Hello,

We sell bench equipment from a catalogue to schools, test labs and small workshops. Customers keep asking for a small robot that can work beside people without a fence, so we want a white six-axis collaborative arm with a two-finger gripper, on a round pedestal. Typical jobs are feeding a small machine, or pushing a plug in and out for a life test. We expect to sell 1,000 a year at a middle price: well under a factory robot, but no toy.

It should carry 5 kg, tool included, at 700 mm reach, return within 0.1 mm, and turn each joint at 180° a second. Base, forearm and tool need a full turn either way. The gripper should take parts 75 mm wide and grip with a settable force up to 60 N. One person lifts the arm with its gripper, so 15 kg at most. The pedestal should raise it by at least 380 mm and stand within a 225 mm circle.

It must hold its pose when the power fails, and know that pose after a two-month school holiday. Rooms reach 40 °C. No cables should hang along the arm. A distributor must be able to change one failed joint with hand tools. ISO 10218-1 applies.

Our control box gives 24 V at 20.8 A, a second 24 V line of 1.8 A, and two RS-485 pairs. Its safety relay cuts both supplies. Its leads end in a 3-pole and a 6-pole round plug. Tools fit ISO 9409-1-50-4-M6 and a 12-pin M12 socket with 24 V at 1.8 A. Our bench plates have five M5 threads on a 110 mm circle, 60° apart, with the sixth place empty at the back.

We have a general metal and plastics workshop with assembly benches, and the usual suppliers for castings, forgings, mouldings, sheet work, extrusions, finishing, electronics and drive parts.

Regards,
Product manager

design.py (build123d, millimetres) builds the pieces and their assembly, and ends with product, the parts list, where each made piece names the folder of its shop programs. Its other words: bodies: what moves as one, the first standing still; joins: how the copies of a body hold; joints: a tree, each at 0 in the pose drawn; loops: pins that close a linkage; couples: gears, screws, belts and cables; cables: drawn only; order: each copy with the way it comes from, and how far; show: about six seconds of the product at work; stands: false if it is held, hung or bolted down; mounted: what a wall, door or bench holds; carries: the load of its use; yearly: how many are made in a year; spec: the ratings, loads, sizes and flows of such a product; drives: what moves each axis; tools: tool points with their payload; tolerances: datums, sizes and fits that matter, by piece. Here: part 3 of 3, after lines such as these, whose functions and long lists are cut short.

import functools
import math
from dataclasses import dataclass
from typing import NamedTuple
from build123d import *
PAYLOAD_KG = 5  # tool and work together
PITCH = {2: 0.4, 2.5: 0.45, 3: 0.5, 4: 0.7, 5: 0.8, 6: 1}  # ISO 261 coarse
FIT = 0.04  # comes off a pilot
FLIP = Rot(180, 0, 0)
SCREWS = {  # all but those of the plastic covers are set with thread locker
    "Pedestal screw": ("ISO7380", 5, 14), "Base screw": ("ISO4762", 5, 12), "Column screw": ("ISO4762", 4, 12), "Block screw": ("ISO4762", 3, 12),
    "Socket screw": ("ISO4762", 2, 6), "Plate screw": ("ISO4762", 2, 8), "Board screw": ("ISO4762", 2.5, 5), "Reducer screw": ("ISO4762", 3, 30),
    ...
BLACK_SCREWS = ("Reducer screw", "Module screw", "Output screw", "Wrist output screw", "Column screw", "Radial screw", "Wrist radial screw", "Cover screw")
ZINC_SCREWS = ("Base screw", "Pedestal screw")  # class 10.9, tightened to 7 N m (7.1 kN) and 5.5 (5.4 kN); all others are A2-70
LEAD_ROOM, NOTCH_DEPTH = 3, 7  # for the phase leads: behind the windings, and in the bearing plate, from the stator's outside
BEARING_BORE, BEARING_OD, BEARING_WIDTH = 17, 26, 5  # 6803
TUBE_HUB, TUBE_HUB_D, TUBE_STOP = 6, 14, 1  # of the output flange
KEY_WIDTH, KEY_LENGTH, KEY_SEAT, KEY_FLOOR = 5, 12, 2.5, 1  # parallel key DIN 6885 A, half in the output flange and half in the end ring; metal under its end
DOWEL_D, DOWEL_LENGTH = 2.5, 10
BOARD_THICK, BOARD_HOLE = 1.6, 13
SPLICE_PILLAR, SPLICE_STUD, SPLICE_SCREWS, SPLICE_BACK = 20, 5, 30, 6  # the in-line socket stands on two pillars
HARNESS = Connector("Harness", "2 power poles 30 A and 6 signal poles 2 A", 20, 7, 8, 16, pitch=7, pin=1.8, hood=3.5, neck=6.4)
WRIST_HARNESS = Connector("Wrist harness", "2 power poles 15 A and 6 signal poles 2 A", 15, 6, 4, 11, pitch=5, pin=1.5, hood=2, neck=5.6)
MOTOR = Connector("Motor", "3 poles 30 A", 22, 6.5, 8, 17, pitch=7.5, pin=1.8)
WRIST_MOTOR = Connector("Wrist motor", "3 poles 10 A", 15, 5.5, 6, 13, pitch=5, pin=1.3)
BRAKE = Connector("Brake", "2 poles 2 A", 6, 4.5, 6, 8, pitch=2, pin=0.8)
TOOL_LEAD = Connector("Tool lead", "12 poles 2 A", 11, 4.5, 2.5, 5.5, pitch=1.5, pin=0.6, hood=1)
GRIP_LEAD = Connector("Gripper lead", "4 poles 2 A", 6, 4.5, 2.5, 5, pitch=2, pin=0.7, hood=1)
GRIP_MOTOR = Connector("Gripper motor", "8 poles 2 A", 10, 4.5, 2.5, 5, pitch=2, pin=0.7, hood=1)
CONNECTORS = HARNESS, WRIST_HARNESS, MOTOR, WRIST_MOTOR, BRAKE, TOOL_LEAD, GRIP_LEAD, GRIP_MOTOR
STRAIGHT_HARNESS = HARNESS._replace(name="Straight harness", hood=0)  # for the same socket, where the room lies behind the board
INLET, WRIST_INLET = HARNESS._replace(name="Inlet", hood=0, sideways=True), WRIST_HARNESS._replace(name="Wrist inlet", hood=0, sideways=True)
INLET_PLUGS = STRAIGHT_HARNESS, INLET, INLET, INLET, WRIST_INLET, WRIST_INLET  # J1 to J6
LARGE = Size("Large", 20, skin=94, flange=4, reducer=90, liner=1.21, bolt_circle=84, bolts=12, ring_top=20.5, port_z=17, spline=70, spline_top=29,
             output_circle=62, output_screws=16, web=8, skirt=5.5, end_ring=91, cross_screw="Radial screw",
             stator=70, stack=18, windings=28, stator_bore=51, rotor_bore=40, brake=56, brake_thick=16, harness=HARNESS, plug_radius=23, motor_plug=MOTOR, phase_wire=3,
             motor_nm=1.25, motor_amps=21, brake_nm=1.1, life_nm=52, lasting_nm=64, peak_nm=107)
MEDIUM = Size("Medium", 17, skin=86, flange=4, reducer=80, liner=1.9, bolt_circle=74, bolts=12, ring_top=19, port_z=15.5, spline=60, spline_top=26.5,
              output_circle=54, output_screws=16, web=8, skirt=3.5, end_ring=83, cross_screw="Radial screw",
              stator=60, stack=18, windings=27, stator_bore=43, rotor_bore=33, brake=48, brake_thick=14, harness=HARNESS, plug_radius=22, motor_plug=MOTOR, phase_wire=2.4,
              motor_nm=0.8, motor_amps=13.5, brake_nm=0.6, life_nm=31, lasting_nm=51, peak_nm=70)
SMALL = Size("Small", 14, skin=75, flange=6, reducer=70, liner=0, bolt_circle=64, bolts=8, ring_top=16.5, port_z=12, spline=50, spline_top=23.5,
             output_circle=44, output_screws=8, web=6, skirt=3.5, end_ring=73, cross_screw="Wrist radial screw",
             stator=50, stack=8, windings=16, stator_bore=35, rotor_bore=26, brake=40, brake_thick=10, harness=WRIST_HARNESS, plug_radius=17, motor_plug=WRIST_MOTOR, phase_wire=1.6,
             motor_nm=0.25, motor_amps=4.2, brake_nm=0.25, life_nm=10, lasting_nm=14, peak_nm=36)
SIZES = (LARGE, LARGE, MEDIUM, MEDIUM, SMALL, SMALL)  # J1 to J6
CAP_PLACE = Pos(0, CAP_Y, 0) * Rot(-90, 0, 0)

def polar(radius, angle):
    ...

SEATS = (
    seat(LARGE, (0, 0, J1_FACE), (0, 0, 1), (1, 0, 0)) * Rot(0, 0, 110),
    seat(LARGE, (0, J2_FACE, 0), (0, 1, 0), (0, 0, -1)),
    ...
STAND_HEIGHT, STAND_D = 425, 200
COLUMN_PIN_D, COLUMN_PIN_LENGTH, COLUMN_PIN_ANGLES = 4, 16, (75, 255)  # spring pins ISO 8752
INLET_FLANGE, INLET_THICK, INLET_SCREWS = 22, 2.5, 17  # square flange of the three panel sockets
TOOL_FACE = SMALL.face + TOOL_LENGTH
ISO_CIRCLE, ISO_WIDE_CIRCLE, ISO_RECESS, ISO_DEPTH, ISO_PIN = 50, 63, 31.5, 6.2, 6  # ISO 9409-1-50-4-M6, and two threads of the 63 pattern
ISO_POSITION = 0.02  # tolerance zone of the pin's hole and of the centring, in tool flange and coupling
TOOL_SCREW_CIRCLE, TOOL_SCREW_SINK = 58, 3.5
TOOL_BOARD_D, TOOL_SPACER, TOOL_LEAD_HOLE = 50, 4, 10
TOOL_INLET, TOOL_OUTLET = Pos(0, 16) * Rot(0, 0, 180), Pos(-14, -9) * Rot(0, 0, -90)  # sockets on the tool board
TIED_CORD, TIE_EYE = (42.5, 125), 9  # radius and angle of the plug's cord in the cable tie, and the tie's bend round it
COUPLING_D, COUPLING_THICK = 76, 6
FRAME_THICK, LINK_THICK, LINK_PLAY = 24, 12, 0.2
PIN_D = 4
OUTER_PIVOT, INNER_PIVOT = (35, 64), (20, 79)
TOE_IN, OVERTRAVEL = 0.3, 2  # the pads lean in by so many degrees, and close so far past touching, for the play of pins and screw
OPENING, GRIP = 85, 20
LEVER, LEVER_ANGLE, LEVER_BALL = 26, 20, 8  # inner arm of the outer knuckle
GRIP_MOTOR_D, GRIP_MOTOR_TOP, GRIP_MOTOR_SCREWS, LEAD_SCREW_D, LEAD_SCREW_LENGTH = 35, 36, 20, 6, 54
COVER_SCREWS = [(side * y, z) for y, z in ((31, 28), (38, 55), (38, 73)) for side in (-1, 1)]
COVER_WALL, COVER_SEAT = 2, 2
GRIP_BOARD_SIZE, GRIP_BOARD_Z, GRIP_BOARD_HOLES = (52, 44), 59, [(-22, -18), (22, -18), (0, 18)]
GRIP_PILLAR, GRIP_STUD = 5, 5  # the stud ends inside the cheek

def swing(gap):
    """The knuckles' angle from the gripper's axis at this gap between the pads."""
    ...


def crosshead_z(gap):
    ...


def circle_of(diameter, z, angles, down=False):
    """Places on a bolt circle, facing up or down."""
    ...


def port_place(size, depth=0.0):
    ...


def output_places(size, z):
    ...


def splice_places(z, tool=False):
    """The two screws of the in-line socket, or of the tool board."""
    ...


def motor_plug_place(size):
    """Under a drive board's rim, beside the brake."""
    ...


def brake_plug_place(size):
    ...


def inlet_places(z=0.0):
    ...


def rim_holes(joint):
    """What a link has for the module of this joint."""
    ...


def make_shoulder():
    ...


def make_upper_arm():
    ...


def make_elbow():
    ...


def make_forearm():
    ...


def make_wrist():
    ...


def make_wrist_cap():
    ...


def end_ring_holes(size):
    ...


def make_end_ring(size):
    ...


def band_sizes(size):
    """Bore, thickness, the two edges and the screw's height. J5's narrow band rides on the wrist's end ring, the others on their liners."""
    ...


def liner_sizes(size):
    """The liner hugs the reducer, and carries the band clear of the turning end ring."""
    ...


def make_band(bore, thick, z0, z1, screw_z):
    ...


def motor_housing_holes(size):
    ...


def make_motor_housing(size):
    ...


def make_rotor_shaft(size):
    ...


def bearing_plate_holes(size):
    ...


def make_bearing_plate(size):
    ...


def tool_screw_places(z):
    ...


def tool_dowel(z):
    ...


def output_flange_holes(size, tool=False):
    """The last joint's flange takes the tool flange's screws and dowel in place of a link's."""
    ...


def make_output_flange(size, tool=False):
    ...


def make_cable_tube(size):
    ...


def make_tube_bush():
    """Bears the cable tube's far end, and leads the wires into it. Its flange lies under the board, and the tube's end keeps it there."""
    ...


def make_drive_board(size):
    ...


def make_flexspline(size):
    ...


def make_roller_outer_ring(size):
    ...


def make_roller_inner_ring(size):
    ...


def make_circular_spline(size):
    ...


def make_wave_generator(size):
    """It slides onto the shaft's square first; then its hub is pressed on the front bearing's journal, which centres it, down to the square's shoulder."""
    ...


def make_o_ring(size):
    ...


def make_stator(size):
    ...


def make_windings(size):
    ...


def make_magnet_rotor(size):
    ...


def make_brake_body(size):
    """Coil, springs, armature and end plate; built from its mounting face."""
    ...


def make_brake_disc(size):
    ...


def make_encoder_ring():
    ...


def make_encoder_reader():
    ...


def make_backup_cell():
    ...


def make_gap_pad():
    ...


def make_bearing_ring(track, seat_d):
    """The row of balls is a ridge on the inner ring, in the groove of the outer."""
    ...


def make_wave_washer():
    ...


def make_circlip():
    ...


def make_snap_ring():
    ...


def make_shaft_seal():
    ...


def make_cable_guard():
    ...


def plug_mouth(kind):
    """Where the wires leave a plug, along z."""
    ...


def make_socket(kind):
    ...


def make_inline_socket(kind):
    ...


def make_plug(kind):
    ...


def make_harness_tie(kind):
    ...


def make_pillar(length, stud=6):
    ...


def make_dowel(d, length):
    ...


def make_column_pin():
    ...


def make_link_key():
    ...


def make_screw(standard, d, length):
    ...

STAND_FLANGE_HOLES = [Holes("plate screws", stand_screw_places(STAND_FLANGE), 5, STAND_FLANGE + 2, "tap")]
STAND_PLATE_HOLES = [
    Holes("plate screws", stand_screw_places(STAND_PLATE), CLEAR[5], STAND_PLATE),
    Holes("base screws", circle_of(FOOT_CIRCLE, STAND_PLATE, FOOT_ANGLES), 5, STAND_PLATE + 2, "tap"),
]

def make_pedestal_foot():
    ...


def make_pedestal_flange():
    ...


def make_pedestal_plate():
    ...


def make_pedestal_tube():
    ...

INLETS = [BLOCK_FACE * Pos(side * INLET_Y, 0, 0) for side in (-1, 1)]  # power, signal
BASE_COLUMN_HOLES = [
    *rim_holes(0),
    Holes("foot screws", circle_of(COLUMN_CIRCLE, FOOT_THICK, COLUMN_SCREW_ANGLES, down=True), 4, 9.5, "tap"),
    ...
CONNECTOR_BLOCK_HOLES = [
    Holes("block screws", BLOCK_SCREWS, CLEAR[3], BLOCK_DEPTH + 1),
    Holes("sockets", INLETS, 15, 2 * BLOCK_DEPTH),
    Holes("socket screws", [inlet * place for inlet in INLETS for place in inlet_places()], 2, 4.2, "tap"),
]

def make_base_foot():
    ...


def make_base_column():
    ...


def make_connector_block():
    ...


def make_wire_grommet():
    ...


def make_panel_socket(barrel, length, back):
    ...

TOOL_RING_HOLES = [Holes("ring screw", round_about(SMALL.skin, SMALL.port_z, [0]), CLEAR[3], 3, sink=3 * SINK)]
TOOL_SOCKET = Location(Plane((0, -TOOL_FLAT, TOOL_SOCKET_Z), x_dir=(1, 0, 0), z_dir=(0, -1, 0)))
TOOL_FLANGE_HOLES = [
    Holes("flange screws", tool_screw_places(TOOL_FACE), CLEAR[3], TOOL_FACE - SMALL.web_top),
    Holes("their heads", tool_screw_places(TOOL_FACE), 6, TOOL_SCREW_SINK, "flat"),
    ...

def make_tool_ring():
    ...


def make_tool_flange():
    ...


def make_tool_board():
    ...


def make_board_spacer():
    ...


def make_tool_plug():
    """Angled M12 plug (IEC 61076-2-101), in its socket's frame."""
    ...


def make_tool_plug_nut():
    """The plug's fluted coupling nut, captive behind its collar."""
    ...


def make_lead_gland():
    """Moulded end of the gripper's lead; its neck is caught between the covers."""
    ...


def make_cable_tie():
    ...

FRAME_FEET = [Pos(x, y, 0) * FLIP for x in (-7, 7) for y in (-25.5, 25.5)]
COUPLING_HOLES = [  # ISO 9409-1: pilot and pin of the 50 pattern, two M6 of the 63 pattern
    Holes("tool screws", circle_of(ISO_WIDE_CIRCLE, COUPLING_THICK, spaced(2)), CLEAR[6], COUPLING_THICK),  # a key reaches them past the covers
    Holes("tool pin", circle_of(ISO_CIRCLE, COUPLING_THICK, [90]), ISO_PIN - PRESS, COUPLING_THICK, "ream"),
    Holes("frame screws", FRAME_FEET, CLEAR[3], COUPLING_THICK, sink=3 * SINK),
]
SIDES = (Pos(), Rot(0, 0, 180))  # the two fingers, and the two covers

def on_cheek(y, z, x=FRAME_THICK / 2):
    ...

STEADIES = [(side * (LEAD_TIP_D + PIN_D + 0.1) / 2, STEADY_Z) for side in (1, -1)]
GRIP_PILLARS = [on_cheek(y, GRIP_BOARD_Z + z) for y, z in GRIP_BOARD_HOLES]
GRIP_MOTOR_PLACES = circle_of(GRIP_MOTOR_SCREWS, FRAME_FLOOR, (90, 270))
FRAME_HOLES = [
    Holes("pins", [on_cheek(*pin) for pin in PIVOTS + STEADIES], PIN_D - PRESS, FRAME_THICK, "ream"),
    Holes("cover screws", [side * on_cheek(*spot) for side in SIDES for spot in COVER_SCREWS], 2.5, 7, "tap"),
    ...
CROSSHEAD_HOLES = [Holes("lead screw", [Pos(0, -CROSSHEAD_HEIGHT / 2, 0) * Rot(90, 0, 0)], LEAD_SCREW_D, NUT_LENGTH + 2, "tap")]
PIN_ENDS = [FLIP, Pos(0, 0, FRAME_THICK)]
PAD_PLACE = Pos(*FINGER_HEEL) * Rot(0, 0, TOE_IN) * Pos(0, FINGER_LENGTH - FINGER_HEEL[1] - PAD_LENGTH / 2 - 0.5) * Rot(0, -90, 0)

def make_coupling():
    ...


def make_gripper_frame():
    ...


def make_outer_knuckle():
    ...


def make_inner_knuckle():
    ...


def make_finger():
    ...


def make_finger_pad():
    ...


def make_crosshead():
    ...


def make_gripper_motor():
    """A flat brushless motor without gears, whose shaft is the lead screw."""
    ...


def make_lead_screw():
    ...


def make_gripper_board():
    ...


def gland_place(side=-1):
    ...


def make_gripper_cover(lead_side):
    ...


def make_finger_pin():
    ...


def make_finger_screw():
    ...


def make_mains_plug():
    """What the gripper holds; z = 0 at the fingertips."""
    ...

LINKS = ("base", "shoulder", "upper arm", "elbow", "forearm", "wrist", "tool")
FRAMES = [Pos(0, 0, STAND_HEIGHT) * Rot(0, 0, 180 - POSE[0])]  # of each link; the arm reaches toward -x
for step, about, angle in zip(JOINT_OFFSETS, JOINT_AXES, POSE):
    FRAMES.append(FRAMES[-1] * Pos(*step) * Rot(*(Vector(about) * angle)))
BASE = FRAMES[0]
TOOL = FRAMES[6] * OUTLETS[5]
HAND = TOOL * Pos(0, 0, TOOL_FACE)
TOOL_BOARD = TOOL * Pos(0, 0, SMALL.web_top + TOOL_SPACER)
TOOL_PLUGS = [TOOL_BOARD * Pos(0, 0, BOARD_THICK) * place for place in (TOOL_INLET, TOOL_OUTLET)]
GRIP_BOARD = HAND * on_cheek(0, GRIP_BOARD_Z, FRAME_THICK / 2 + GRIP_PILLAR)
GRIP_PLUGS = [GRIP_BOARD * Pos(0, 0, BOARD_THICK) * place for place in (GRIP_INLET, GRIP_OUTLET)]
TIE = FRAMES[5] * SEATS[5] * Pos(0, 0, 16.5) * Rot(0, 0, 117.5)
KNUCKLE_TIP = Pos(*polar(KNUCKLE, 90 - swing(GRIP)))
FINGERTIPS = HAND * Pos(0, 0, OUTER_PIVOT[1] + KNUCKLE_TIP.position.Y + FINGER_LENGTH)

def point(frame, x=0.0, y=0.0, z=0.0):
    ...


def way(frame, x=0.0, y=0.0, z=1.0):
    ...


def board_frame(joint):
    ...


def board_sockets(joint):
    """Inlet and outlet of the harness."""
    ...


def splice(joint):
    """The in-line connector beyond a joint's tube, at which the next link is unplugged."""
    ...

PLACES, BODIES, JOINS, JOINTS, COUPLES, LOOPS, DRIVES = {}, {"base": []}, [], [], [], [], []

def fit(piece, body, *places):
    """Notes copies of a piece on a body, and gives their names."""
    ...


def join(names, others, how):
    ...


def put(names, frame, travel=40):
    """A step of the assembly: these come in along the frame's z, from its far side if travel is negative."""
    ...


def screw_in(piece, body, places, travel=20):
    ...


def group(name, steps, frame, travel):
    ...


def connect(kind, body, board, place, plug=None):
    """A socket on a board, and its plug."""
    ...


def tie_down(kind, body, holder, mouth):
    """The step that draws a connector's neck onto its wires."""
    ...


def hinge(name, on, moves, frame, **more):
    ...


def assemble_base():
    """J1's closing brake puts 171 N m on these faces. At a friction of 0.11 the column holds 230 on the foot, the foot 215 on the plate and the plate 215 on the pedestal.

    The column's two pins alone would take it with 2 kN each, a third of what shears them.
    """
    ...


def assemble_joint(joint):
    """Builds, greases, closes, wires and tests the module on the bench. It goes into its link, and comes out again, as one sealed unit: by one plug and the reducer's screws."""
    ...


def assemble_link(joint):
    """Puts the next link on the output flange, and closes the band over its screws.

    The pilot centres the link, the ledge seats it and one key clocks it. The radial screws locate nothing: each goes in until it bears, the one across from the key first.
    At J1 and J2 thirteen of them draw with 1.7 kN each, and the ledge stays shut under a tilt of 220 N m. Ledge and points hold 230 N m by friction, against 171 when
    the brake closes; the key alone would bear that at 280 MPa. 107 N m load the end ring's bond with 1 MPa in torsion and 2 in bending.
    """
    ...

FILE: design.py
def assemble_tool():
    """The tool board is screwed and plugged in the open, on J6's output flange; the tool flange closes over it like a lid."""
    ring_at, socket_at, cap_at = FRAMES[5] * SEATS[5], TOOL * TOOL_SOCKET, FRAMES[5] * CAP_PLACE
    cap, board = fit("Wrist cap", "wrist", cap_at), fit("Tool board", "tool", TOOL_BOARD)
    inlet, inlet_plug = connect(WRIST_HARNESS, "tool", board, TOOL_PLUGS[0])
    outlet, outlet_plug = connect(TOOL_LEAD, "tool", board, TOOL_PLUGS[1])
    dowel = fit("Dowel", "tool", TOOL * tool_dowel(SMALL.web_top + 3 - DOWEL_LENGTH)[0])
    join(cap, ["Wrist-1"], "glue")  # an elastic glue, from which it can be peeled
    join(dowel, ["Last output flange-1"], "press")
    return [
        put(cap, cap_at), put(dowel, TOOL, 15), put(fit("Tool ring", "wrist", ring_at), TOOL, 50), *screw_in("Ring screw", "wrist", [ring_at * TOOL_RING_HOLES[0].places[0]]),
        put(fit("Board spacer", "tool", *[TOOL * place for place in splice_places(SMALL.web_top, tool=True)]), TOOL),
        *group("tool board", [{"put": board}, put(inlet + outlet, TOOL, 10)], TOOL, 30),
        put(fit("Tool board screw", "tool", *[TOOL_BOARD * place for place in splice_places(BOARD_THICK, tool=True)]), TOOL),
        put(inlet_plug + outlet_plug, TOOL, 15), tie_down(WRIST_HARNESS, "tool", inlet_plug, TOOL_PLUGS[0] * plug_mouth(WRIST_HARNESS)),
        *group("tool flange", [
            {"put": fit("Tool flange", "tool", TOOL)},
            put(fit("Tool socket", "tool", socket_at), socket_at), put(fit("Socket screw", "tool", *[socket_at * place for place in inlet_places(INLET_THICK)]), socket_at),
        ], TOOL, 30),
        put(fit("Reducer screw", "tool", *[TOOL * place for place in tool_screw_places(TOOL_FACE - TOOL_SCREW_SINK)]), TOOL),
    ]


def assemble_finger(name, side):
    """A parallelogram: the crosshead swings the outer knuckle by its ball-ended lever, and the inner knuckle keeps the pad parallel."""
    flat, lean = HAND * side * Location(Plane.YZ), Rot(0, 0, -swing(GRIP))
    outer, inner = flat * Pos(*OUTER_PIVOT), flat * Pos(*INNER_PIVOT)
    outer_body, inner_body, finger_body = f"{name} outer knuckle", f"{name} inner knuckle", f"{name} finger"
    finger = fit("Finger", finger_body, outer * KNUCKLE_TIP)
    pad = fit("Finger pad", finger_body, outer * KNUCKLE_TIP * PAD_PLACE)
    roots = fit("Pivot pin", "tool", *[pivot * Pos(0, 0, -FRAME_THICK / 2) for pivot in (outer, inner)])
    tips_at = [pivot * KNUCKLE_TIP * Pos(0, 0, -FRAME_THICK / 2) for pivot in (outer, inner)]
    tips = fit("Finger pin", finger_body, *tips_at)
    join(roots + tips, ["Gripper frame-1"] * 2 + finger * 2, "press")
    join(pad, finger, "glue")
    hinge(outer_body, "tool", outer_body, outer)
    hinge(inner_body, "tool", inner_body, inner)
    hinge(finger_body, outer_body, finger_body, outer * KNUCKLE_TIP)
    LOOPS.append({"between": [finger_body, inner_body], "at": point(inner * KNUCKLE_TIP), "axis": way(flat)})
    LOOPS.append({"between": ["crosshead", outer_body], "type": "slot", "at": point(outer * lean, *polar(LEVER, 180 + LEVER_ANGLE)), "axis": way(flat), "along": way(flat, 1, 0, 0)})
    return [
        put(fit("Outer knuckle", outer_body, outer * lean), flat * Rot(0, 90, 0)), put(fit("Inner knuckle", inner_body, inner * lean), HAND), put(roots, flat),
        put(finger, HAND), put(tips, flat), *screw_in("Finger screw", finger_body, [pin * end for pin in tips_at for end in PIN_ENDS]), put(pad, outer * KNUCKLE_TIP * PAD_PLACE, 5),
    ]


def assemble_gripper():
    motor_at = HAND * Pos(0, 0, GRIP_MOTOR_TOP)
    motor, lead_screw = fit("Gripper motor", "tool", motor_at), fit("Gripper lead screw", "lead screw", motor_at)
    crosshead = fit("Crosshead", "crosshead", HAND * on_cheek(0, crosshead_z(GRIP), 0))
    stroke = [crosshead_z(gap) - crosshead_z(GRIP) for gap in (-OVERTRAVEL, OPENING)]
    hinge("gripper", "tool", "lead screw", motor_at * FLIP, range=[360 * end / PITCH[LEAD_SCREW_D] for end in stroke], after={"plug": 60})
    JOINTS.append({"name": "crosshead", "type": "slide", "on": "tool", "moves": "crosshead", "at": point(HAND, z=crosshead_z(GRIP)), "axis": way(HAND), "range": stroke})
    JOINTS.append({"name": "plug", "type": "slide", "on": "tool", "moves": "plug", "at": point(FINGERTIPS), "axis": way(HAND), "range": [0, 60], "comes_out": True,
                   "holds_by": ["Finger pad-1", "Mains plug-1"]})
    COUPLES.append({"follows": "crosshead", "drive": "gripper", "ratio": PITCH[LEAD_SCREW_D] / 360, "between": crosshead + lead_screw})
    # The controller sets the current: 0.6 A give 30 N at the pads, and 1.5 A for a second 75 N, which draws a plug; the screw locks itself and keeps that grip.
    # Screw, crosshead and pivots are greased with PTFE grease, and again every 200,000 grips.
    DRIVES.append({"joint": "gripper", "by": motor + lead_screw, "rated": 0.1, "peak": 0.25, "speed": 7200})
    board = fit("Gripper board", "tool", GRIP_BOARD)
    inlet, inlet_plug = connect(GRIP_LEAD, "tool", board, GRIP_PLUGS[0])
    outlet, outlet_plug = connect(GRIP_MOTOR, "tool", board, GRIP_PLUGS[1])
    plug, tie = fit("Tool plug", "tool", TOOL * TOOL_SOCKET) + fit("Tool plug nut", "tool", TOOL * TOOL_SOCKET), fit("Cable tie", "wrist", TIE)
    steadies = fit("Pivot pin", "tool", *[HAND * on_cheek(*spot, -FRAME_THICK / 2) for spot in STEADIES])
    coupling, pin = fit("Gripper coupling", "tool", HAND), fit("Tool pin", "tool", HAND * circle_of(ISO_CIRCLE, -4.5, [90])[0])
    join(steadies, ["Gripper frame-1"], "press")
    join(pin, coupling, "press")
    join(tie, ["Tool ring-1"], "tie")
    join(["Front cover-1", "Rear cover-1"], ["Lead gland-1"], "clamp")
    return [
        *group("gripper", [
            {"put": fit("Gripper frame", "tool", HAND)}, put(motor + lead_screw, HAND, -90),
            put(fit("Frame screw", "tool", *[HAND * place for place in GRIP_MOTOR_PLACES]), HAND, 60), put(crosshead, HAND), put(steadies, GRIP_BOARD),
            *assemble_finger("left", SIDES[0]), *assemble_finger("right", SIDES[1]),
            put(coupling, HAND, -20), put(pin, HAND, -20), put(fit("Frame screw", "tool", *[HAND * place for place in FRAME_FEET]), HAND, -20),
            put(fit("Gripper pillar", "tool", *[HAND * place for place in GRIP_PILLARS]), GRIP_BOARD),
            *group("gripper board", [{"put": board}, put(inlet + outlet, GRIP_BOARD, 10)], GRIP_BOARD, 40), put(inlet_plug + outlet_plug, GRIP_BOARD, 10),
            put(fit("Board screw", "tool", *[GRIP_BOARD * Pos(x, y, BOARD_THICK) for x, y in GRIP_BOARD_HOLES]), GRIP_BOARD),
            put(fit("Front cover", "tool", HAND), GRIP_BOARD),
            put(fit("Cover screw", "tool", *[HAND * on_cheek(*spot, FRAME_THICK / 2 + COVER_SEAT) for spot in COVER_SCREWS]), GRIP_BOARD),
            put(fit("Lead gland", "tool", HAND * gland_place()), GRIP_BOARD, -70), put(fit("Rear cover", "tool", HAND * SIDES[1]), GRIP_BOARD, -40),
            put(fit("Cover screw", "tool", *[HAND * SIDES[1] * on_cheek(*spot, FRAME_THICK / 2 + COVER_SEAT) for spot in COVER_SCREWS]), GRIP_BOARD, -40),
        ], HAND, 20),
        *[{"put": fit("Coupling screw", "tool", HAND * place), "path": [way(HAND) * 13, way(HAND, place.position.X, 0, 0) * 40]} for place in COUPLING_HOLES[0].places],
        put(plug, TOOL * TOOL_SOCKET), put(fit("Mains plug", "plug", FINGERTIPS), HAND, 60), {"put": tie, "in_place": "tied"},
    ]


ORDER = assemble_base()
for number in range(5):
    ORDER += assemble_joint(number) + assemble_link(number)
ORDER += assemble_joint(5) + assemble_tool() + assemble_gripper()

# ---------------------------------------------------------------- wiring

POWER_WIRES = (3, 3, 2.4, 2.4, 2, 2, 2)  # outside diameter of the PTFE wires to each board: 2.5, 1.5 and 1 mm2
BUS_CABLE, BRAKE_WIRE, THIN_WIRE, TOOL_BUNDLE = 2, 1.4, 1.2, 2.4
BEND = 3.15  # bend radius, in diameters
HARNESS_WAYS = (  # corners of the harness in each link, from its board back
    [(9, -6, 12)],
    [(18, -8, -67), (38, -12, -66)],
    [(-9, -12, 168), (-2, 34, 120), (-1, 68, 84)],
    [(90, 85, -67), (62, 95, -66)],
    [(10, -80, 61), (0, -28, 139)],
    [(27, 15, 14), (43, 31, -3)],
)
# The loose turn pays out 85 or more, so that a module or a link can be drawn off as far as its plug.
LOOP_RADIUS = 13
HARNESS_LOOPS = ((0.1, 180, 13), (0.25, 190, 13), (0.1, 270, 12), (0.45, 250, -6), (0.1, 275, 9), (0.4, 130, 11))  # how far along the second straight, the angle round it, the step across
HARNESS_LEADS = ((15, 18), (23, 27), (16, 24), (11, 12), (9, 8), (9, 7))  # from the connector at each end to the first corner
TOOL_LEAD_WAY = [(0, -19, 43), (21, -15, 43), (17, 11, 42), (0, -9, 39)]  # slack, so that the tool flange lifts off far enough to unplug it


def cable(d, finish, corners, thickest=0.0):
    """A cable along straight lines through corners (body, point), bent round each as far as it, or the thickest of its bundle, allows."""
    spots = [spot for _, spot in corners]
    legs = [(b - a).normalized() for a, b in zip(spots, spots[1:])]
    through = [[corners[0][0], spots[0], legs[0]]]
    for (body, spot), a, b in zip(corners[1:], legs, legs[1:]):
        lead = BEND * max(d, thickest) * (b - a).length / (b + a).length
        through += [[body, spot - a * lead, a], [body, spot + b * lead, b]] if lead > 0.3 else [[body, spot, a]]
    return {"d": d, "finish": finish, "through": through + [[corners[-1][0], spots[-1], legs[-1]]]}


def lanes(link):
    """Diameter, colour and place in the bundle of the wires to this link's board: 24 V, 0 V, RS-485 and the brakes' 24 V."""
    d = POWER_WIRES[link]
    bus, brake = (math.sqrt(other * (2 * d + other)) / 2 for other in (BUS_CABLE, BRAKE_WIRE))
    return (d, "red plastic", -d / 2, 0), (d, "black plastic", d / 2, 0), (BUS_CABLE, "grey plastic", 0, -bus), (BRAKE_WIRE, "orange plastic", 0, brake)


def joint_wires(joint):
    """From a board's outlet through the joint's tube to the in-line socket or the tool board.

    They are loose, greased single wires of 0.08 strands, tied at both ends, so that only the length between the ties twists: a full turn shears a strand by 0.25 % at most.
    """
    size, before, body, board = SIZES[joint], LINKS[joint], LINKS[joint + 1], board_frame(joint)
    start = board_sockets(joint)[1] * plug_mouth(size.harness)
    for d, finish, x, y in lanes(joint + 1):
        corners = [point(start, x, y), point(start, x, y, size.plug_radius - size.harness.reach - y), point(board, x, -y, -TUBE_HUB)]
        if body == "tool":
            end = TOOL_PLUGS[0] * plug_mouth(size.harness)
            beyond = [point(TOOL, -x, y, size.web_top), point(end, x, y, TOOL_INLET.position.Y - size.harness.reach - y), point(end, x, y)]
        else:
            beyond = [point(board, x, -y, size.board_z - size.web_top - z) for z in (0, SPLICE_PILLAR - SPLICE_BACK)]
        yield cable(d, finish, [(before, spot) for spot in corners] + [(body, spot) for spot in beyond])

def link_wires(link):
    """From the inlet of this link's board back to the in-line plug or the base's sockets, side by side, with one loose turn."""
    inlet, (share, angle, shift) = board_sockets(link)[0] * plug_mouth(INLET_PLUGS[link]), HARNESS_LOOPS[link]
    sources = [splice(link - 1) * plug_mouth(SIZES[link - 1].harness)] if link else [BASE * place * Pos(0, 0, -5) * FLIP for place in INLETS]
    first, last = HARNESS_LEADS[link]
    line = [point(inlet, z=first), *[point(FRAMES[link], *spot) for spot in HARNESS_WAYS[link]], point(sources[0], z=last)]
    heading = line[2] - line[1]
    turn_at = Location(Plane(line[1] + heading * share, x_dir=heading.cross(way(inlet, 1, 0, 0)), z_dir=heading)) * Rot(0, 0, angle)
    line[2:2] = [point(turn_at, LOOP_RADIUS * u, shift * (k - 1.5), LOOP_RADIUS * v) for k, (u, v) in enumerate(((0, 1), (2, 1), (2, -1), (0, -1)))]
    for d, finish, x, y in lanes(link):
        source = sources[-1 if finish == "grey plastic" else 0]
        middle, spots = [point(inlet), *line[:-1], *[point(source, z=z) for z in (last, 0, -1)]], [point(inlet, x, y)]
        for before, corner, after in zip(middle, middle[1:], middle[2:]):
            along = (corner - before).normalized()
            mitre = along + (after - corner).normalized()
            spots.append(spots[-1] + along * ((corner - spots[-1]).dot(mitre) / along.dot(mitre)))
        yield cable(d, finish, [(LINKS[link], spot) for spot in spots], POWER_WIRES[link])


def module_leads(joint):
    """Three phases from the windings, through the bearing plate's notch, and two leads from the brake, to their plugs under the board."""
    size, body, board = SIZES[joint], LINKS[joint], board_frame(joint)
    motor, brake = board * motor_plug_place(size) * plug_mouth(size.motor_plug), board * brake_plug_place(size) * plug_mouth(BRAKE)
    for pole, colour in zip((-1, 0, 1), ("yellow", "green", "blue")):
        across = pole * size.motor_plug.pitch
        yield cable(size.phase_wire, f"{colour} plastic", [(body, point(board, size.notch[0] - 2.5, across, size.board_z - size.back - LEAD_ROOM)), (body, point(motor, across))])
    for across, colour in ((-BRAKE.pitch / 2, "red"), (BRAKE.pitch / 2, "black")):
        yield cable(THIN_WIRE, f"{colour} plastic", [(body, point(brake, across, y, z)) for y, z in ((-4, 4), (0, 4), (0, 0))])


def tool_leads():
    """The tool socket's twelve wires in one sleeve; in the gripper, the lead's wires and the motor's three phases and its sensor lead."""
    ends = point(TOOL * TOOL_SOCKET, z=-5), point(TOOL_PLUGS[1] * plug_mouth(TOOL_LEAD))
    yield cable(TOOL_BUNDLE, "grey plastic", [("tool", spot) for spot in (ends[0], *[point(TOOL, *spot) for spot in TOOL_LEAD_WAY], ends[1])])
    gland, inlet, outlet = HAND * gland_place(), GRIP_PLUGS[0] * plug_mouth(GRIP_LEAD), GRIP_PLUGS[1] * plug_mouth(GRIP_MOTOR)
    for across, colour in ((-1.5, "red"), (0, "grey"), (1.5, "black")):
        spots = point(gland, 0, across, -4.4), point(gland, 0, across, -8.5), point(HAND, 15, -39, 33.5 + across), point(inlet, across, 0, 10), point(inlet, across)
        yield cable(THIN_WIRE, f"{colour} plastic", [("tool", spot) for spot in spots])
    level = FRAME_THICK / 2 + GRIP_PILLAR + BOARD_THICK + GRIP_MOTOR.level
    for across, colour in ((-3, "yellow"), (-1, "green"), (1, "blue"), (3, "grey")):
        spots = point(HAND, math.sqrt(GRIP_MOTOR_D**2 / 4 - across**2), across, 32), point(HAND, level, across, 32), point(outlet, -across)
        yield cable(THIN_WIRE, f"{colour} plastic", [("tool", spot) for spot in spots])


def free_cable(d, points):
    return {"d": d, "finish": "black rubber", "through": [[body, point(frame, *spot), way(frame, *heading)] for body, frame, spot, heading in points]}


GRIPPER_LEAD = free_cable(4.5, [
    ("tool", TOOL * TOOL_SOCKET, (26, 0, 20), (1, 0, 0)),
    ("tool", HAND, (63, -56, 6), (0, 0, 1)),
    ("tool", HAND * gland_place(), (26, 0, 10), (-1, 0, 0)),
])
PLUG_CORD = free_cable(8, [  # of the plug on test, no part of the robot: tied at the tool ring, and led back over the forearm
    ("tool", FINGERTIPS, (-45.3, 0, -12), (-1, 0, -0.18)),
    ("tool", HAND, (-101, -10, 109), (0, -0.3, -1)),
    ("tool", HAND, (-51, -52, 62), (1, -0.6, -0.2)),
    ("tool", HAND, (9, -74, 60), (1, 0, 0.1)),
    ("tool", HAND, (56, -62, 67), (1, 0.8, 0)),
    ("tool", HAND, (74, -15, 46), (-0.1, 1, -0.9)),
    ("wrist", TIE * Rot(0, 0, TIED_CORD[1]), (TIED_CORD[0], 0, 1.5), (0, 0.5, -1)),
    ("wrist", FRAMES[5], (78, -45, -14), (-0.8, -0.1, 1)),
    ("forearm", FRAMES[4], (36, -48, -30), (0.7, 0, 1)),
    ("forearm", FRAMES[4], (44, -52, 24), (0, 0, 1)),
    ("forearm", FRAMES[4], (44, -50, 94), (0, 0.15, 1)),
    ("forearm", FRAMES[4], (46, -32, 149), (0, 0.4, 1)),
    ("elbow", FRAMES[3], (124, -16, -140), (0, 0.3, 1)),
    ("elbow", FRAMES[3], (124, 18, -67), (-0.2, 0.2, 1)),
    ("elbow", FRAMES[3], (88, 8, -25), (-1, -0.8, 0.3)),
    ("elbow", FRAMES[3], (52, -66, -6), (-0.6, -1, 0.2)),
    ("upper arm", FRAMES[2], (-82, -72, 262), (-1, 0, -0.8)),
    ("upper arm", FRAMES[2], (-122, -72, 200), (-0.3, 0, -1)),
    ("upper arm", FRAMES[2], (-124, -80, 116), (0.15, -0.1, -1)),
    ("base", BASE, (-125, -100, 60), (0, 0, -1)),
    ("base", BASE, (-125, -105, 60 - STAND_HEIGHT), (0, 0, -1)),
    ("base", BASE, (-150, -155, 4 - STAND_HEIGHT), (-0.5, -1, 0)),
])

# ---------------------------------------------------------------- pieces

ALUMINIUM, HARD_ALUMINIUM, CAST_ALUMINIUM, BRASS = "aluminium 6061-T6", "aluminium 7075-T6", "aluminium A356", "brass C360"
SHEET_ALUMINIUM = "aluminium 5052-H32"
WHITE, SILVER, BLACK = "white paint", "anodised aluminium", "black anodised"


def threads(places, d, depth):
    return [{"male": False, "d": d, "pitch": PITCH[d], "from": point(place), "to": point(place, z=-depth)} for place in places]


def made(name, material, finish, holes=(), **more):
    tapped = [thread for pattern in holes if pattern.kind == "tap" for thread in threads(pattern.places, pattern.d, pattern.depth)]
    return {name: {"folder": name.lower().replace(" ", "_"), "material": material, "finish": finish, **({"threads": tapped} if tapped else {}), **more}}


def bought(name, sold_as, material, finish, grams, **more):
    return {name: {"bought": sold_as, "material": material, "finish": finish, "grams": grams, **more}}


def pillar_piece(name, length, stud=6):
    male = {"male": True, "d": 2.5, "pitch": PITCH[2.5], "from": [0, 0, 0], "to": [0, 0, -stud]}
    return bought(name, f"male-female hexagon standoff M2.5 x {length:g} + {stud}, 5 across flats, brass", "brass", "brass", round(0.19 * length, 1),
                  threads=[male, *threads([Pos(0, 0, length)], 2.5, min(5, length - 0.8))])


def screw_piece(name, standard, d, length):
    finish = "blackened steel" if name in BLACK_SCREWS else "zinc steel" if name in ZINC_SCREWS else "stainless steel"
    if standard != "ISO4027":
        return {"bought": f"{standard} M{d}x{length}", "finish": finish}
    thread = {"male": True, "d": d, "pitch": PITCH[d], "from": [0, 0, 0], "to": [0, 0, -length]}
    return {"bought": f"socket set screw with cone point ISO 4027 M{d} x {length}, 45H", "material": "steel", "finish": finish, "grams": round(d * d * length / 240, 1), "threads": [thread]}


def module_pieces(size, reducer_grams, motor_grams, brake_grams):
    n = size.name
    reducer = f"strain wave reducer, hollow hat unit {size.frame} with crossed roller bearing, high torque, 100 to 1, {size.lasting_nm} N m average limit, {size.life_nm} rated at 2000 rpm"
    motor = f"frameless torque motor {size.stator} x {size.stack}, bore {size.rotor_bore}, {size.motor_nm} N m, 24 V {size.motor_amps} A"
    brake = f"spring-applied brake {size.brake_nm} N m, 24 V, thin, square bore, {size.brake} x {size.brake_thick}"
    return {  # the reducer's teeth and rollers, and the brake's coil and springs, are left out
        **made(f"{n} motor housing", ALUMINIUM, "aluminium", motor_housing_holes(size)),
        **made(f"{n} rotor shaft", HARD_ALUMINIUM, "dark grey anodised"),  # hard anodised on its nose and squares, which are cut smaller by the coat
        **made(f"{n} bearing plate", ALUMINIUM, "aluminium", bearing_plate_holes(size)),
        **made(f"{n} output flange", HARD_ALUMINIUM, "aluminium", output_flange_holes(size)),
        **made(f"{n} cable tube", "stainless steel 304", "stainless steel"),
        **made(f"{n} end ring", ALUMINIUM, SILVER, end_ring_holes(size)),
        **made(f"{n} band", HARD_ALUMINIUM, SILVER, flexible=True),
        **made(f"{n} drive board", "FR4", "green plastic"),
        **bought(f"{n} flexspline", reducer, "alloy steel", "bright steel", round(0.11 * reducer_grams)),
        **bought(f"{n} crossed roller outer ring", reducer, "bearing steel", "grey steel", round(0.37 * reducer_grams), threads=threads(port_place(size), 3, size.port_depth)),
        **bought(f"{n} crossed roller inner ring", reducer, "bearing steel", "bright steel", round(0.31 * reducer_grams)),
        **bought(f"{n} circular spline", reducer, "cast iron", "grey steel", round(0.12 * reducer_grams), threads=threads(output_places(size, size.spline_top), 3, size.spline_top - size.ring_top - 0.5)),
        **bought(f"{n} wave generator", reducer, "bearing steel", "bright steel", round(0.09 * reducer_grams)),
        **bought(f"{n} stator", motor, "laminated silicon steel", "steel", motor_grams[0]),
        **bought(f"{n} windings", motor, "copper, potted", "copper", motor_grams[1]),
        **bought(f"{n} magnet rotor", motor, "steel ring with neodymium magnets", "nickel", motor_grams[2]),
        **bought(f"{n} brake", brake, "steel", "blackened steel", round(0.95 * brake_grams)),
        **bought(f"{n} brake disc", brake, "friction lining", "brown plastic", round(0.05 * brake_grams)),
        **pillar_piece(f"{n} pillar", size.pillar),
        f"{n} O-ring": {"bought": f"ORING {size.spline + 3}x1"},
    }


def connector_pieces(kind):
    grams = round(kind.length * kind.width * kind.height / 1000, 1)
    style = "angled " * bool(kind.hood) + "cable plug" + " with strain relief" * bool(kind.neck)
    return {
        **bought(f"{kind.name} socket", f"keyed board socket, {kind.poles}", "PA6", "yellow plastic", grams),
        **bought(f"{kind.name} plug", f"keyed {style}, {kind.poles}", "PA6", "black plastic", round(1.5 * grams, 1)),
    }


GRIPPER_DRIVE = f"flat brushless motor {GRIP_MOTOR_D} x 29 with Hall sensors and an M6 lead screw as its shaft, 24 V, 0.1 N m at 0.6 A"
PLUG_THREAD = {"d": 12, "pitch": 1, "from": [0, 0, 5], "to": [0, 0, 11]}


def copies(piece, shape=None):
    shape = shape or make_screw(*SCREWS[piece])
    return [place * shape for place in PLACES[piece]]


if __name__ == "__main__":
    assembly = Compound(children=[
        *copies("Pedestal foot", make_pedestal_foot()),  # Pedestal foot
        *copies("Pedestal tube", make_pedestal_tube()),  # Pedestal tube
        *copies("Pedestal flange", make_pedestal_flange()),  # Pedestal flange
        *copies("Pedestal plate", make_pedestal_plate()),  # Pedestal plate
        *copies("Base foot", make_base_foot()),  # Base foot
        *copies("Base column", make_base_column()),  # Base column
        *copies("Connector block", make_connector_block()),  # Connector block
        *copies("Shoulder", make_shoulder()),  # Shoulder
        *copies("Upper arm", make_upper_arm()),  # Upper arm
        *copies("Elbow", make_elbow()),  # Elbow
        *copies("Forearm", make_forearm()),  # Forearm
        *copies("Wrist", make_wrist()),  # Wrist
        *copies("Wrist cap", make_wrist_cap()),  # Wrist cap
        *copies("Large motor housing", make_motor_housing(LARGE)),  # Large motor housing
        *copies("Large rotor shaft", make_rotor_shaft(LARGE)),  # Large rotor shaft
        *copies("Large bearing plate", make_bearing_plate(LARGE)),  # Large bearing plate
        *copies("Large output flange", make_output_flange(LARGE)),  # Large output flange
        *copies("Large cable tube", make_cable_tube(LARGE)),  # Large cable tube
        *copies("Large end ring", make_end_ring(LARGE)),  # Large end ring
        *copies("Large band", make_band(*band_sizes(LARGE))),  # Large band
        *copies("Large band liner", make_band(*liner_sizes(LARGE))),  # Large band liner
        *copies("Large drive board", make_drive_board(LARGE)),  # Large drive board
        *copies("Large flexspline", make_flexspline(LARGE)),  # Large flexspline
        *copies("Large crossed roller outer ring", make_roller_outer_ring(LARGE)),  # Large crossed roller outer ring
        *copies("Large crossed roller inner ring", make_roller_inner_ring(LARGE)),  # Large crossed roller inner ring
        *copies("Large circular spline", make_circular_spline(LARGE)),  # Large circular spline
        *copies("Large wave generator", make_wave_generator(LARGE)),  # Large wave generator
        *copies("Large O-ring", make_o_ring(LARGE)),  # Large O-ring
        *copies("Large stator", make_stator(LARGE)),  # Large stator
        *copies("Large windings", make_windings(LARGE)),  # Large windings
        *copies("Large magnet rotor", make_magnet_rotor(LARGE)),  # Large magnet rotor
        *copies("Large brake", make_brake_body(LARGE)),  # Large brake
        *copies("Large brake disc", make_brake_disc(LARGE)),  # Large brake disc
        *copies("Large pillar", make_pillar(LARGE.pillar)),  # Large pillar
        *copies("Medium motor housing", make_motor_housing(MEDIUM)),  # Medium motor housing
        *copies("Medium rotor shaft", make_rotor_shaft(MEDIUM)),  # Medium rotor shaft
        *copies("Medium bearing plate", make_bearing_plate(MEDIUM)),  # Medium bearing plate
        *copies("Medium output flange", make_output_flange(MEDIUM)),  # Medium output flange
        *copies("Medium cable tube", make_cable_tube(MEDIUM)),  # Medium cable tube
        *copies("Medium end ring", make_end_ring(MEDIUM)),  # Medium end ring
        *copies("Medium band", make_band(*band_sizes(MEDIUM))),  # Medium band
        *copies("Medium band liner", make_band(*liner_sizes(MEDIUM))),  # Medium band liner
        *copies("Medium drive board", make_drive_board(MEDIUM)),  # Medium drive board
        *copies("Medium flexspline", make_flexspline(MEDIUM)),  # Medium flexspline
        *copies("Medium crossed roller outer ring", make_roller_outer_ring(MEDIUM)),  # Medium crossed roller outer ring
        *copies("Medium crossed roller inner ring", make_roller_inner_ring(MEDIUM)),  # Medium crossed roller inner ring
        *copies("Medium circular spline", make_circular_spline(MEDIUM)),  # Medium circular spline
        *copies("Medium wave generator", make_wave_generator(MEDIUM)),  # Medium wave generator
        *copies("Medium O-ring", make_o_ring(MEDIUM)),  # Medium O-ring
        *copies("Medium stator", make_stator(MEDIUM)),  # Medium stator
        *copies("Medium windings", make_windings(MEDIUM)),  # Medium windings
        *copies("Medium magnet rotor", make_magnet_rotor(MEDIUM)),  # Medium magnet rotor
        *copies("Medium brake", make_brake_body(MEDIUM)),  # Medium brake
        *copies("Medium brake disc", make_brake_disc(MEDIUM)),  # Medium brake disc
        *copies("Medium pillar", make_pillar(MEDIUM.pillar)),  # Medium pillar
        *copies("Small motor housing", make_motor_housing(SMALL)),  # Small motor housing
        *copies("Small rotor shaft", make_rotor_shaft(SMALL)),  # Small rotor shaft
        *copies("Small bearing plate", make_bearing_plate(SMALL)),  # Small bearing plate
        *copies("Small output flange", make_output_flange(SMALL)),  # Small output flange
        *copies("Small cable tube", make_cable_tube(SMALL)),  # Small cable tube
        *copies("Small end ring", make_end_ring(SMALL)),  # Small end ring
        *copies("Small band", make_band(*band_sizes(SMALL))),  # Small band
        *copies("Small drive board", make_drive_board(SMALL)),  # Small drive board
        *copies("Small flexspline", make_flexspline(SMALL)),  # Small flexspline
        *copies("Small crossed roller outer ring", make_roller_outer_ring(SMALL)),  # Small crossed roller outer ring
        *copies("Small crossed roller inner ring", make_roller_inner_ring(SMALL)),  # Small crossed roller inner ring
        *copies("Small circular spline", make_circular_spline(SMALL)),  # Small circular spline
        *copies("Small wave generator", make_wave_generator(SMALL)),  # Small wave generator
        *copies("Small O-ring", make_o_ring(SMALL)),  # Small O-ring
        *copies("Small stator", make_stator(SMALL)),  # Small stator
        *copies("Small windings", make_windings(SMALL)),  # Small windings
        *copies("Small magnet rotor", make_magnet_rotor(SMALL)),  # Small magnet rotor
        *copies("Small brake", make_brake_body(SMALL)),  # Small brake
        *copies("Small brake disc", make_brake_disc(SMALL)),  # Small brake disc
        *copies("Small pillar", make_pillar(SMALL.pillar)),  # Small pillar
        *copies("Last output flange", make_output_flange(SMALL, tool=True)),  # Last output flange
        *copies("Shaft bearing inner ring", make_bearing_ring(20, BEARING_BORE)),  # Shaft bearing inner ring
        *copies("Shaft bearing outer ring", make_bearing_ring(20.1, BEARING_OD)),  # Shaft bearing outer ring
        *copies("Wave washer", make_wave_washer()),  # Wave washer
        *copies("Circlip", make_circlip()),  # Circlip
        *copies("Snap ring", make_snap_ring()),  # Snap ring
        *copies("Shaft seal", make_shaft_seal()),  # Shaft seal
        *copies("Cable guard", make_cable_guard()),  # Cable guard
        *copies("Wire grommet", make_wire_grommet()),  # Wire grommet
        *copies("Tube bush", make_tube_bush()),  # Tube bush
        *copies("Backup cell", make_backup_cell()),  # Backup cell
        *copies("Thermal pad", make_gap_pad()),  # Thermal pad
        *copies("Board spacer", make_board_spacer()),  # Board spacer
        *copies("Encoder ring", make_encoder_ring()),  # Encoder ring
        *copies("Encoder reader", make_encoder_reader()),  # Encoder reader
        *copies("Harness socket", make_socket(HARNESS)),  # Harness socket
        *copies("Harness plug", make_plug(HARNESS)),  # Harness plug
        *copies("Straight harness plug", make_plug(STRAIGHT_HARNESS)),  # Straight harness plug
        *copies("Inlet plug", make_plug(INLET)),  # Inlet plug
        *copies("Wrist inlet plug", make_plug(WRIST_INLET)),  # Wrist inlet plug
        *copies("Harness tie", make_harness_tie(HARNESS)),  # Harness tie
        *copies("Wrist harness socket", make_socket(WRIST_HARNESS)),  # Wrist harness socket
        *copies("Wrist harness plug", make_plug(WRIST_HARNESS)),  # Wrist harness plug
        *copies("Wrist harness tie", make_harness_tie(WRIST_HARNESS)),  # Wrist harness tie
        *copies("Motor socket", make_socket(MOTOR)),  # Motor socket
        *copies("Motor plug", make_plug(MOTOR)),  # Motor plug
        *copies("Wrist motor socket", make_socket(WRIST_MOTOR)),  # Wrist motor socket
        *copies("Wrist motor plug", make_plug(WRIST_MOTOR)),  # Wrist motor plug
        *copies("Brake socket", make_socket(BRAKE)),  # Brake socket
        *copies("Brake plug", make_plug(BRAKE)),  # Brake plug
        *copies("Tool lead socket", make_socket(TOOL_LEAD)),  # Tool lead socket
        *copies("Tool lead plug", make_plug(TOOL_LEAD)),  # Tool lead plug
        *copies("Gripper lead socket", make_socket(GRIP_LEAD)),  # Gripper lead socket
        *copies("Gripper lead plug", make_plug(GRIP_LEAD)),  # Gripper lead plug
        *copies("Gripper motor socket", make_socket(GRIP_MOTOR)),  # Gripper motor socket
        *copies("Gripper motor plug", make_plug(GRIP_MOTOR)),  # Gripper motor plug
        *copies("In-line socket", make_inline_socket(HARNESS)),  # In-line socket
        *copies("Wrist in-line socket", make_inline_socket(WRIST_HARNESS)),  # Wrist in-line socket
        *copies("Socket pillar", make_pillar(SPLICE_PILLAR, SPLICE_STUD)),  # Socket pillar
        *copies("Tool ring", make_tool_ring()),  # Tool ring
        *copies("Tool flange", make_tool_flange()),  # Tool flange
        *copies("Tool board", make_tool_board()),  # Tool board
        *copies("Tool plug", make_tool_plug()),  # Tool plug
        *copies("Tool plug nut", make_tool_plug_nut()),  # Tool plug nut
        *copies("Lead gland", make_lead_gland()),  # Lead gland
        *copies("Cable tie", make_cable_tie()),  # Cable tie
        *copies("Gripper frame", make_gripper_frame()),  # Gripper frame
        *copies("Gripper motor", make_gripper_motor()),  # Gripper motor
        *copies("Crosshead", make_crosshead()),  # Crosshead
        *copies("Outer knuckle", make_outer_knuckle()),  # Outer knuckle
        *copies("Inner knuckle", make_inner_knuckle()),  # Inner knuckle
        *copies("Finger", make_finger()),  # Finger
        *copies("Finger pad", make_finger_pad()),  # Finger pad
        *copies("Gripper board", make_gripper_board()),  # Gripper board
        *copies("Mains plug", make_mains_plug()),  # Mains plug
        *copies("Gripper coupling", make_coupling()),  # Gripper coupling
        *copies("Gripper lead screw", make_lead_screw()),  # Gripper lead screw
        *copies("Gripper pillar", make_pillar(GRIP_PILLAR, GRIP_STUD)),  # Gripper pillar
        *copies("Front cover", make_gripper_cover(-1)),  # Front cover
        *copies("Rear cover", make_gripper_cover(1)),  # Rear cover
        *copies("Power socket", make_panel_socket(17, 18, 14.8)),  # Power socket
        *copies("Signal socket", make_panel_socket(12, 14, 14.8)),  # Signal socket
        *copies("Tool socket", make_panel_socket(12, 11, TOOL_LEAD_HOLE - 0.2)),  # Tool socket
        *copies("Dowel", make_dowel(DOWEL_D, DOWEL_LENGTH)),  # Dowel
        *copies("Pivot pin", make_dowel(PIN_D, FRAME_THICK)),  # Pivot pin
        *copies("Tool pin", make_dowel(ISO_PIN, DOWEL_LENGTH)),  # Tool pin
        *copies("Link key", make_link_key()),  # Link key
        *copies("Column pin", make_column_pin()),  # Column pin
        *copies("Finger pin", make_finger_pin()),  # Finger pin
        *copies("Finger screw", make_finger_screw()),  # Finger screw
        *copies("Pedestal screw"),  # Pedestal screw
        *copies("Base screw"),  # Base screw
        *copies("Column screw"),  # Column screw
        *copies("Block screw"),  # Block screw
        *copies("Socket screw"),  # Socket screw
        *copies("Plate screw"),  # Plate screw
        *copies("Board screw"),  # Board screw
        *copies("Reducer screw"),  # Reducer screw
        *copies("Module screw"),  # Module screw
        *copies("Grease plug"),  # Grease plug
        *copies("Output screw"),  # Output screw
        *copies("Radial screw"),  # Radial screw
        *copies("Band screw"),  # Band screw
        *copies("Wrist output screw"),  # Wrist output screw
        *copies("Wrist radial screw"),  # Wrist radial screw
        *copies("Wrist band screw"),  # Wrist band screw
        *copies("Tool board screw"),  # Tool board screw
        *copies("Ring screw"),  # Ring screw
        *copies("Frame screw"),  # Frame screw
        *copies("Coupling screw"),  # Coupling screw
        *copies("Cover screw"),  # Cover screw
    ])

product = {
    "name": "Six-axis collaborative arm with two-finger gripper, on a pedestal",
    "yearly": 1000,
    "pieces": {
        **made("Pedestal foot", ALUMINIUM, "aluminium"),
        **made("Pedestal tube", ALUMINIUM, "aluminium"),
        **made("Pedestal flange", ALUMINIUM, "aluminium", STAND_FLANGE_HOLES),
        **made("Pedestal plate", ALUMINIUM, "aluminium", STAND_PLATE_HOLES),
        **made("Base foot", ALUMINIUM, SILVER),
        **made("Base column", ALUMINIUM, WHITE, BASE_COLUMN_HOLES),
        **made("Connector block", ALUMINIUM, SILVER, CONNECTOR_BLOCK_HOLES),
        **made("Shoulder", CAST_ALUMINIUM, WHITE, rim_holes(1)),
        **made("Upper arm", CAST_ALUMINIUM, WHITE, rim_holes(2)),
        **made("Elbow", CAST_ALUMINIUM, WHITE, rim_holes(3)),
        **made("Forearm", CAST_ALUMINIUM, WHITE, rim_holes(4)),
        **made("Wrist", CAST_ALUMINIUM, WHITE, rim_holes(5)),
        **made("Wrist cap", "ABS", "white plastic"),
        **module_pieces(LARGE, 830, (161, 110, 112), 225),
        **module_pieces(MEDIUM, 620, (122, 88, 97), 140),
        **module_pieces(SMALL, 400, (47, 46, 21), 65),
        **made("Last output flange", HARD_ALUMINIUM, "aluminium", output_flange_holes(SMALL, tool=True)),
        **made("Large band liner", SHEET_ALUMINIUM, "aluminium"),
        **made("Medium band liner", SHEET_ALUMINIUM, "aluminium"),
        **made("Tube bush", "acetal (POM)", "white plastic"),
        **made("Tool ring", ALUMINIUM, SILVER),
        **made("Tool flange", ALUMINIUM, SILVER, TOOL_FLANGE_HOLES),
        **made("Tool board", "FR4", "green plastic"),
        **made("Gripper coupling", ALUMINIUM, BLACK),
        **made("Gripper frame", ALUMINIUM, BLACK, FRAME_HOLES),
        **made("Outer knuckle", ALUMINIUM, BLACK),
        **made("Inner knuckle", ALUMINIUM, BLACK),
        **made("Finger", ALUMINIUM, BLACK),
        **made("Finger pad", "rubber NBR", "black rubber"),
        **made("Crosshead", BRASS, "brass", CROSSHEAD_HOLES),
        **made("Front cover", "ABS", "white plastic"),
        **made("Rear cover", "ABS", "white plastic"),
        **made("Gripper board", "FR4", "green plastic"),
        **bought("Shaft bearing inner ring", "deep groove ball bearing 61803-2RS, 17 x 26 x 5", "bearing steel", "bright steel", 3),
        **bought("Shaft bearing outer ring", "deep groove ball bearing 61803-2RS, 17 x 26 x 5", "bearing steel", "bright steel", 5),
        "Dowel": {"bought": f"ISO2338 {DOWEL_D}x{DOWEL_LENGTH}"},
        **bought("Link key", f"parallel key DIN6885 A {KEY_WIDTH} x {KEY_WIDTH} x {KEY_LENGTH}, steel C45", "steel C45", "bright steel", 2.14),
        **bought("Column pin", f"slotted spring pin ISO 8752 {COLUMN_PIN_D} x {COLUMN_PIN_LENGTH}, heavy duty, 11.24 kN", "spring steel", "oiled spring steel", 0.93),
        **bought("Finger pin", f"ground pivot pin {PIN_D} x {FRAME_THICK}, tapped M2.5 at both ends", "steel", "bright steel", 1.9, threads=threads(PIN_ENDS, 2.5, 6)),
        **bought("Finger screw", "flanged button head socket screw M2.5 x 5", "stainless steel", "stainless steel", 0.4,
                 threads=[{"male": True, "d": 2.5, "pitch": PITCH[2.5], "from": [0, 0, 0], "to": [0, 0, -5]}]),
        "Pivot pin": {"bought": f"ISO2338 {PIN_D}x{FRAME_THICK}"},
        "Tool pin": {"bought": f"ISO2338 {ISO_PIN}x{DOWEL_LENGTH}"},
        **{piece: screw_piece(piece, *screw) for piece, screw in SCREWS.items()},
        **bought("Wave washer", "wave spring washer for bearing 6000, 25.6 x 21.4 x 0.3, 40 N", "spring steel", "bright steel", 0.365, flexible=True),
        **bought("Circlip", "retaining ring with lugs for a 14 mm shaft, 1 thick", "spring steel", "blackened spring steel", 0.65),
        **bought("Snap ring", "retaining ring without lugs for a 17 mm shaft, SW 17, 1.2 thick", "spring steel", "blackened spring steel", 0.9),
        **bought("Shaft seal", "rotary shaft seal 14 x 20 x 3, nbr", "rubber", "black rubber", 0.8),
        **bought("Cable guard", "rubber grommet sleeve 8.5 x 7.3", "rubber", "black rubber", 0.2),
        **bought("Wire grommet", "rubber grommet sleeve 13 x 11.5", "rubber", "black rubber", 0.4),
        **bought("Thermal pad", "soft thermal gap pad 8 x 22 x 5, 6 W/mK, adhesive on one side", "silicone", "grey rubber", 2.5),
        **bought("Board spacer", f"plastic spacer 5 x 2.7 x {TOOL_SPACER}", "PA6", "white plastic", 0.06),
        **bought("Encoder ring", "two-track magnetic code ring 29 x 14 for a 17 bit absolute encoder", "steel", "dark grey plastic", 7),
        **bought("Encoder reader", "multi-turn magnetic encoder reader chip 5 x 5, 17 bit, with a 16 bit turn counter on a backup pin, 3.3 V", "epoxy", "black plastic", 0.1),
        **bought("Backup cell", "rechargeable coin cell MS920T with solder tabs, 3 V, 6.5 mAh, -40 to 85 C", "stainless steel", "nickel", 0.45),
        **{name: piece for kind in CONNECTORS for name, piece in connector_pieces(kind).items()},
        **bought("Straight harness plug", f"keyed cable plug with strain relief, {HARNESS.poles}", "PA6", "black plastic", 3),
        **bought("Inlet plug", f"keyed cable plug with side outlet and strain relief, {HARNESS.poles}", "PA6", "black plastic", 3.3),
        **bought("Wrist inlet plug", f"keyed cable plug with side outlet and strain relief, {WRIST_HARNESS.poles}", "PA6", "black plastic", 1.5),
        **bought("In-line socket", f"keyed cable socket with ears and strain relief, {HARNESS.poles}", "PA6", "yellow plastic", 4),
        **bought("Wrist in-line socket", f"keyed cable socket with ears and strain relief, {WRIST_HARNESS.poles}", "PA6", "yellow plastic", 2),
        **bought("Harness tie", "cable tie 2.5 x 100", "PA6", "white plastic", 0.1, flexible=True),
        **bought("Wrist harness tie", "cable tie 2.5 x 80", "PA6", "white plastic", 0.1, flexible=True),
        **pillar_piece("Socket pillar", SPLICE_PILLAR, SPLICE_STUD),
        **bought("Power socket", "circular flange socket 16, 3 poles, 24 V 30 A", "brass", "nickel", 18),
        **bought("Signal socket", "circular flange socket 12, 6 poles, 30 V 2 A", "brass", "nickel", 14),
        **bought("Tool socket", "circular connector M12 A, 12 pins, square flange, 30 V, 1.5 A", "brass", "nickel", 13, threads=[{"male": True, **PLUG_THREAD}]),
        **bought("Tool plug", "moulded angled cable plug M12 A, 12 pins", "PA6", "black plastic", 5),
        **bought("Tool plug nut", "moulded angled cable plug M12 A, 12 pins", "brass", "nickel", 4, threads=[{"male": False, **PLUG_THREAD}]),
        **bought("Lead gland", "moulded angled strain relief grommet 10", "rubber", "black rubber", 5),
        **bought("Gripper motor", GRIPPER_DRIVE, "steel", "steel", 105, threads=threads(circle_of(GRIP_MOTOR_SCREWS, 0, (90, 270)), 3, 6)),

        **bought("Gripper lead screw", GRIPPER_DRIVE, "stainless steel", "bright steel", 13,
                 threads=[{"male": True, "d": LEAD_SCREW_D, "pitch": PITCH[LEAD_SCREW_D], "from": [0, 0, 3], "to": [0, 0, LEAD_SCREW_LENGTH]}]),
        **pillar_piece("Gripper pillar", GRIP_PILLAR, GRIP_STUD),
        **bought("Cable tie", "cable ties 3 x 170, two end to end", "PA6", "black plastic", 1, flexible=True),
        **bought("Mains plug", "moulded angled plug, a test sample", "PVC", "black plastic", 45, prop=True),
    },
    "bodies": BODIES,
    "joins": JOINS,
    "joints": JOINTS,
    "couples": COUPLES,
    "loops": LOOPS,
    "tolerances": {
        "Tool flange": {"features": [{"at": [0, y, TOOL_FACE - ISO_DEPTH / 2], "position": ISO_POSITION} for y in (ISO_RECESS / 2, ISO_CIRCLE / 2)]},
        "Gripper coupling": {"features": [{"at": at, "position": ISO_POSITION} for at in ([0, (ISO_RECESS - FIT) / 2, -1], [0, ISO_CIRCLE / 2, COUPLING_THICK / 2])]},
    },
    # A joint's rating is the lesser of its motor's continuous torque (82, 52 and 16 N m) and its reducer's limit for the average torque (64, 51 and 14).
    # Stretched out with 5 kg and the gripper as well, J3 carries 40 N m, and J5 13 with 4.2 kg between the pads. J2 carries 77: within its motor, and 0.7 of
    # the start and stop torque, but over the reducer's 64, to which the controller holds the average of a cycle. A reducer of size 25 is 110 across, the arm 94.
    # The brakes hold 111, 61 and 25 N m. Closing at speed in a power cut they put at most 171, 93 and 39 on reducers that bear 191, 143 and 70 for a moment.
    "drives": DRIVES,
    "tools": [{"on": "Tool flange-1", "at": point(HAND), "payload_kg": PAYLOAD_KG}],
    # 24 V, 20.8 A: from the control box (left out), which limits it, and whose chopper and resistor take what the motors give back. It enters at the
    #   power socket and runs by the red and black wires from drive board to drive board, through each joint's tube, to the tool board.
    # Brake rail, 24 V, 1.8 A: from the box's safety relay, by the power socket's third pole and the orange wire. Nothing in the arm joins it to the motors' rail.
    # Stop button, on the box, category 1: the drives ramp down, and after 0.3 s the relay opens both rails, which closes the brakes whatever motors and boards do.
    # 3.3 V, 0.2 A: made on every board, for controller, transceiver, current amplifiers and encoder. 12 V, 10 mA: made on each drive board, for its gate drivers.
    # Backup, 3 V, 2.5 uA: the cell under each drive board, charged from 3.3 V. On it the encoder counts the rotor's turns with the supply off, also while it coasts,
    #   for three months, so that each joint knows its angle at switch-on; a flat cell is reported and bars programs until the joint has been guided to its zero mark.
    #   The encoder's reading at zero stays in the controller's flash, so the mark brings back the calibrated zero.
    # RS-485: from the signal socket by the grey cable, the same way; one pair for the joints and the tool board, one for the tool.
    # Motors (J1, J2 27 A; J3, J4 18 A; J5, J6 9 A at peak torque): the bridge on the joint's drive board, by the motor plug and the yellow, green and blue leads.
    #   At J1 to J4 a thermal pad leads the bridge's 3 W through the brake's body and the bearing plate into the link.
    # Brakes (0.3 A to open, then pulsed to 1.8 W): from the brake rail, by a switch with a freewheel diode on the same board and the brake plug.
    # Encoders: the reader sits on that board.
    # Tool, 24 V, 1.8 A: the tool board's resettable 2.6 A fuse, two pins a pole of the tool socket, the outside lead, gripper board, and from its bridge to the gripper's motor.
    #   The socket's other pins: RS-485, and from the tool board two outputs that sink 100 mA, two inputs and two analogue inputs.
    "cables": [
        *[wire for joint in range(len(SIZES)) for wires in (link_wires, joint_wires, module_leads) for wire in wires(joint)],
        *tool_leads(), GRIPPER_LEAD, PLUG_CORD,
    ],
    "order": ORDER,
    "show": [
        {"move": {"J2": -3, "J3": -12, "J5": 15}, "seconds": 0.8},
        {"move": {"J1": 55, "J2": -25, "J3": 15, "J4": 50, "J5": -75, "J6": 60}, "seconds": 1.5},
        {"move": {"J1": -25, "J2": 22, "J3": -35, "J4": 0, "J5": 13, "J6": -25}, "seconds": 1.5},
        {"move": {"J1": 0, "J2": -3, "J3": -12, "J5": 15, "J6": 0}, "seconds": 0.8},
        {"move": {"J2": 0, "J3": 0, "J5": 0}, "seconds": 0.7},
        {"move": {"gripper": 5400}, "seconds": 0.8},
        {"move": {"gripper": 0}, "seconds": 0.8},
    ],
    "carries": [{"on": ["Tool flange-1"], "newtons": round(9.81 * PAYLOAD_KG)}],
    "stands": False,
    "mounted": ["Pedestal foot-1"],
    "spec": {
        "grams": 12200 + 800 + 3200,
        "volts": 24,
        "watts": 500,
        "mates": [["Tool flange-1", "PCD 50"], ["Base foot-1", "PCD 110"]],
    },
}
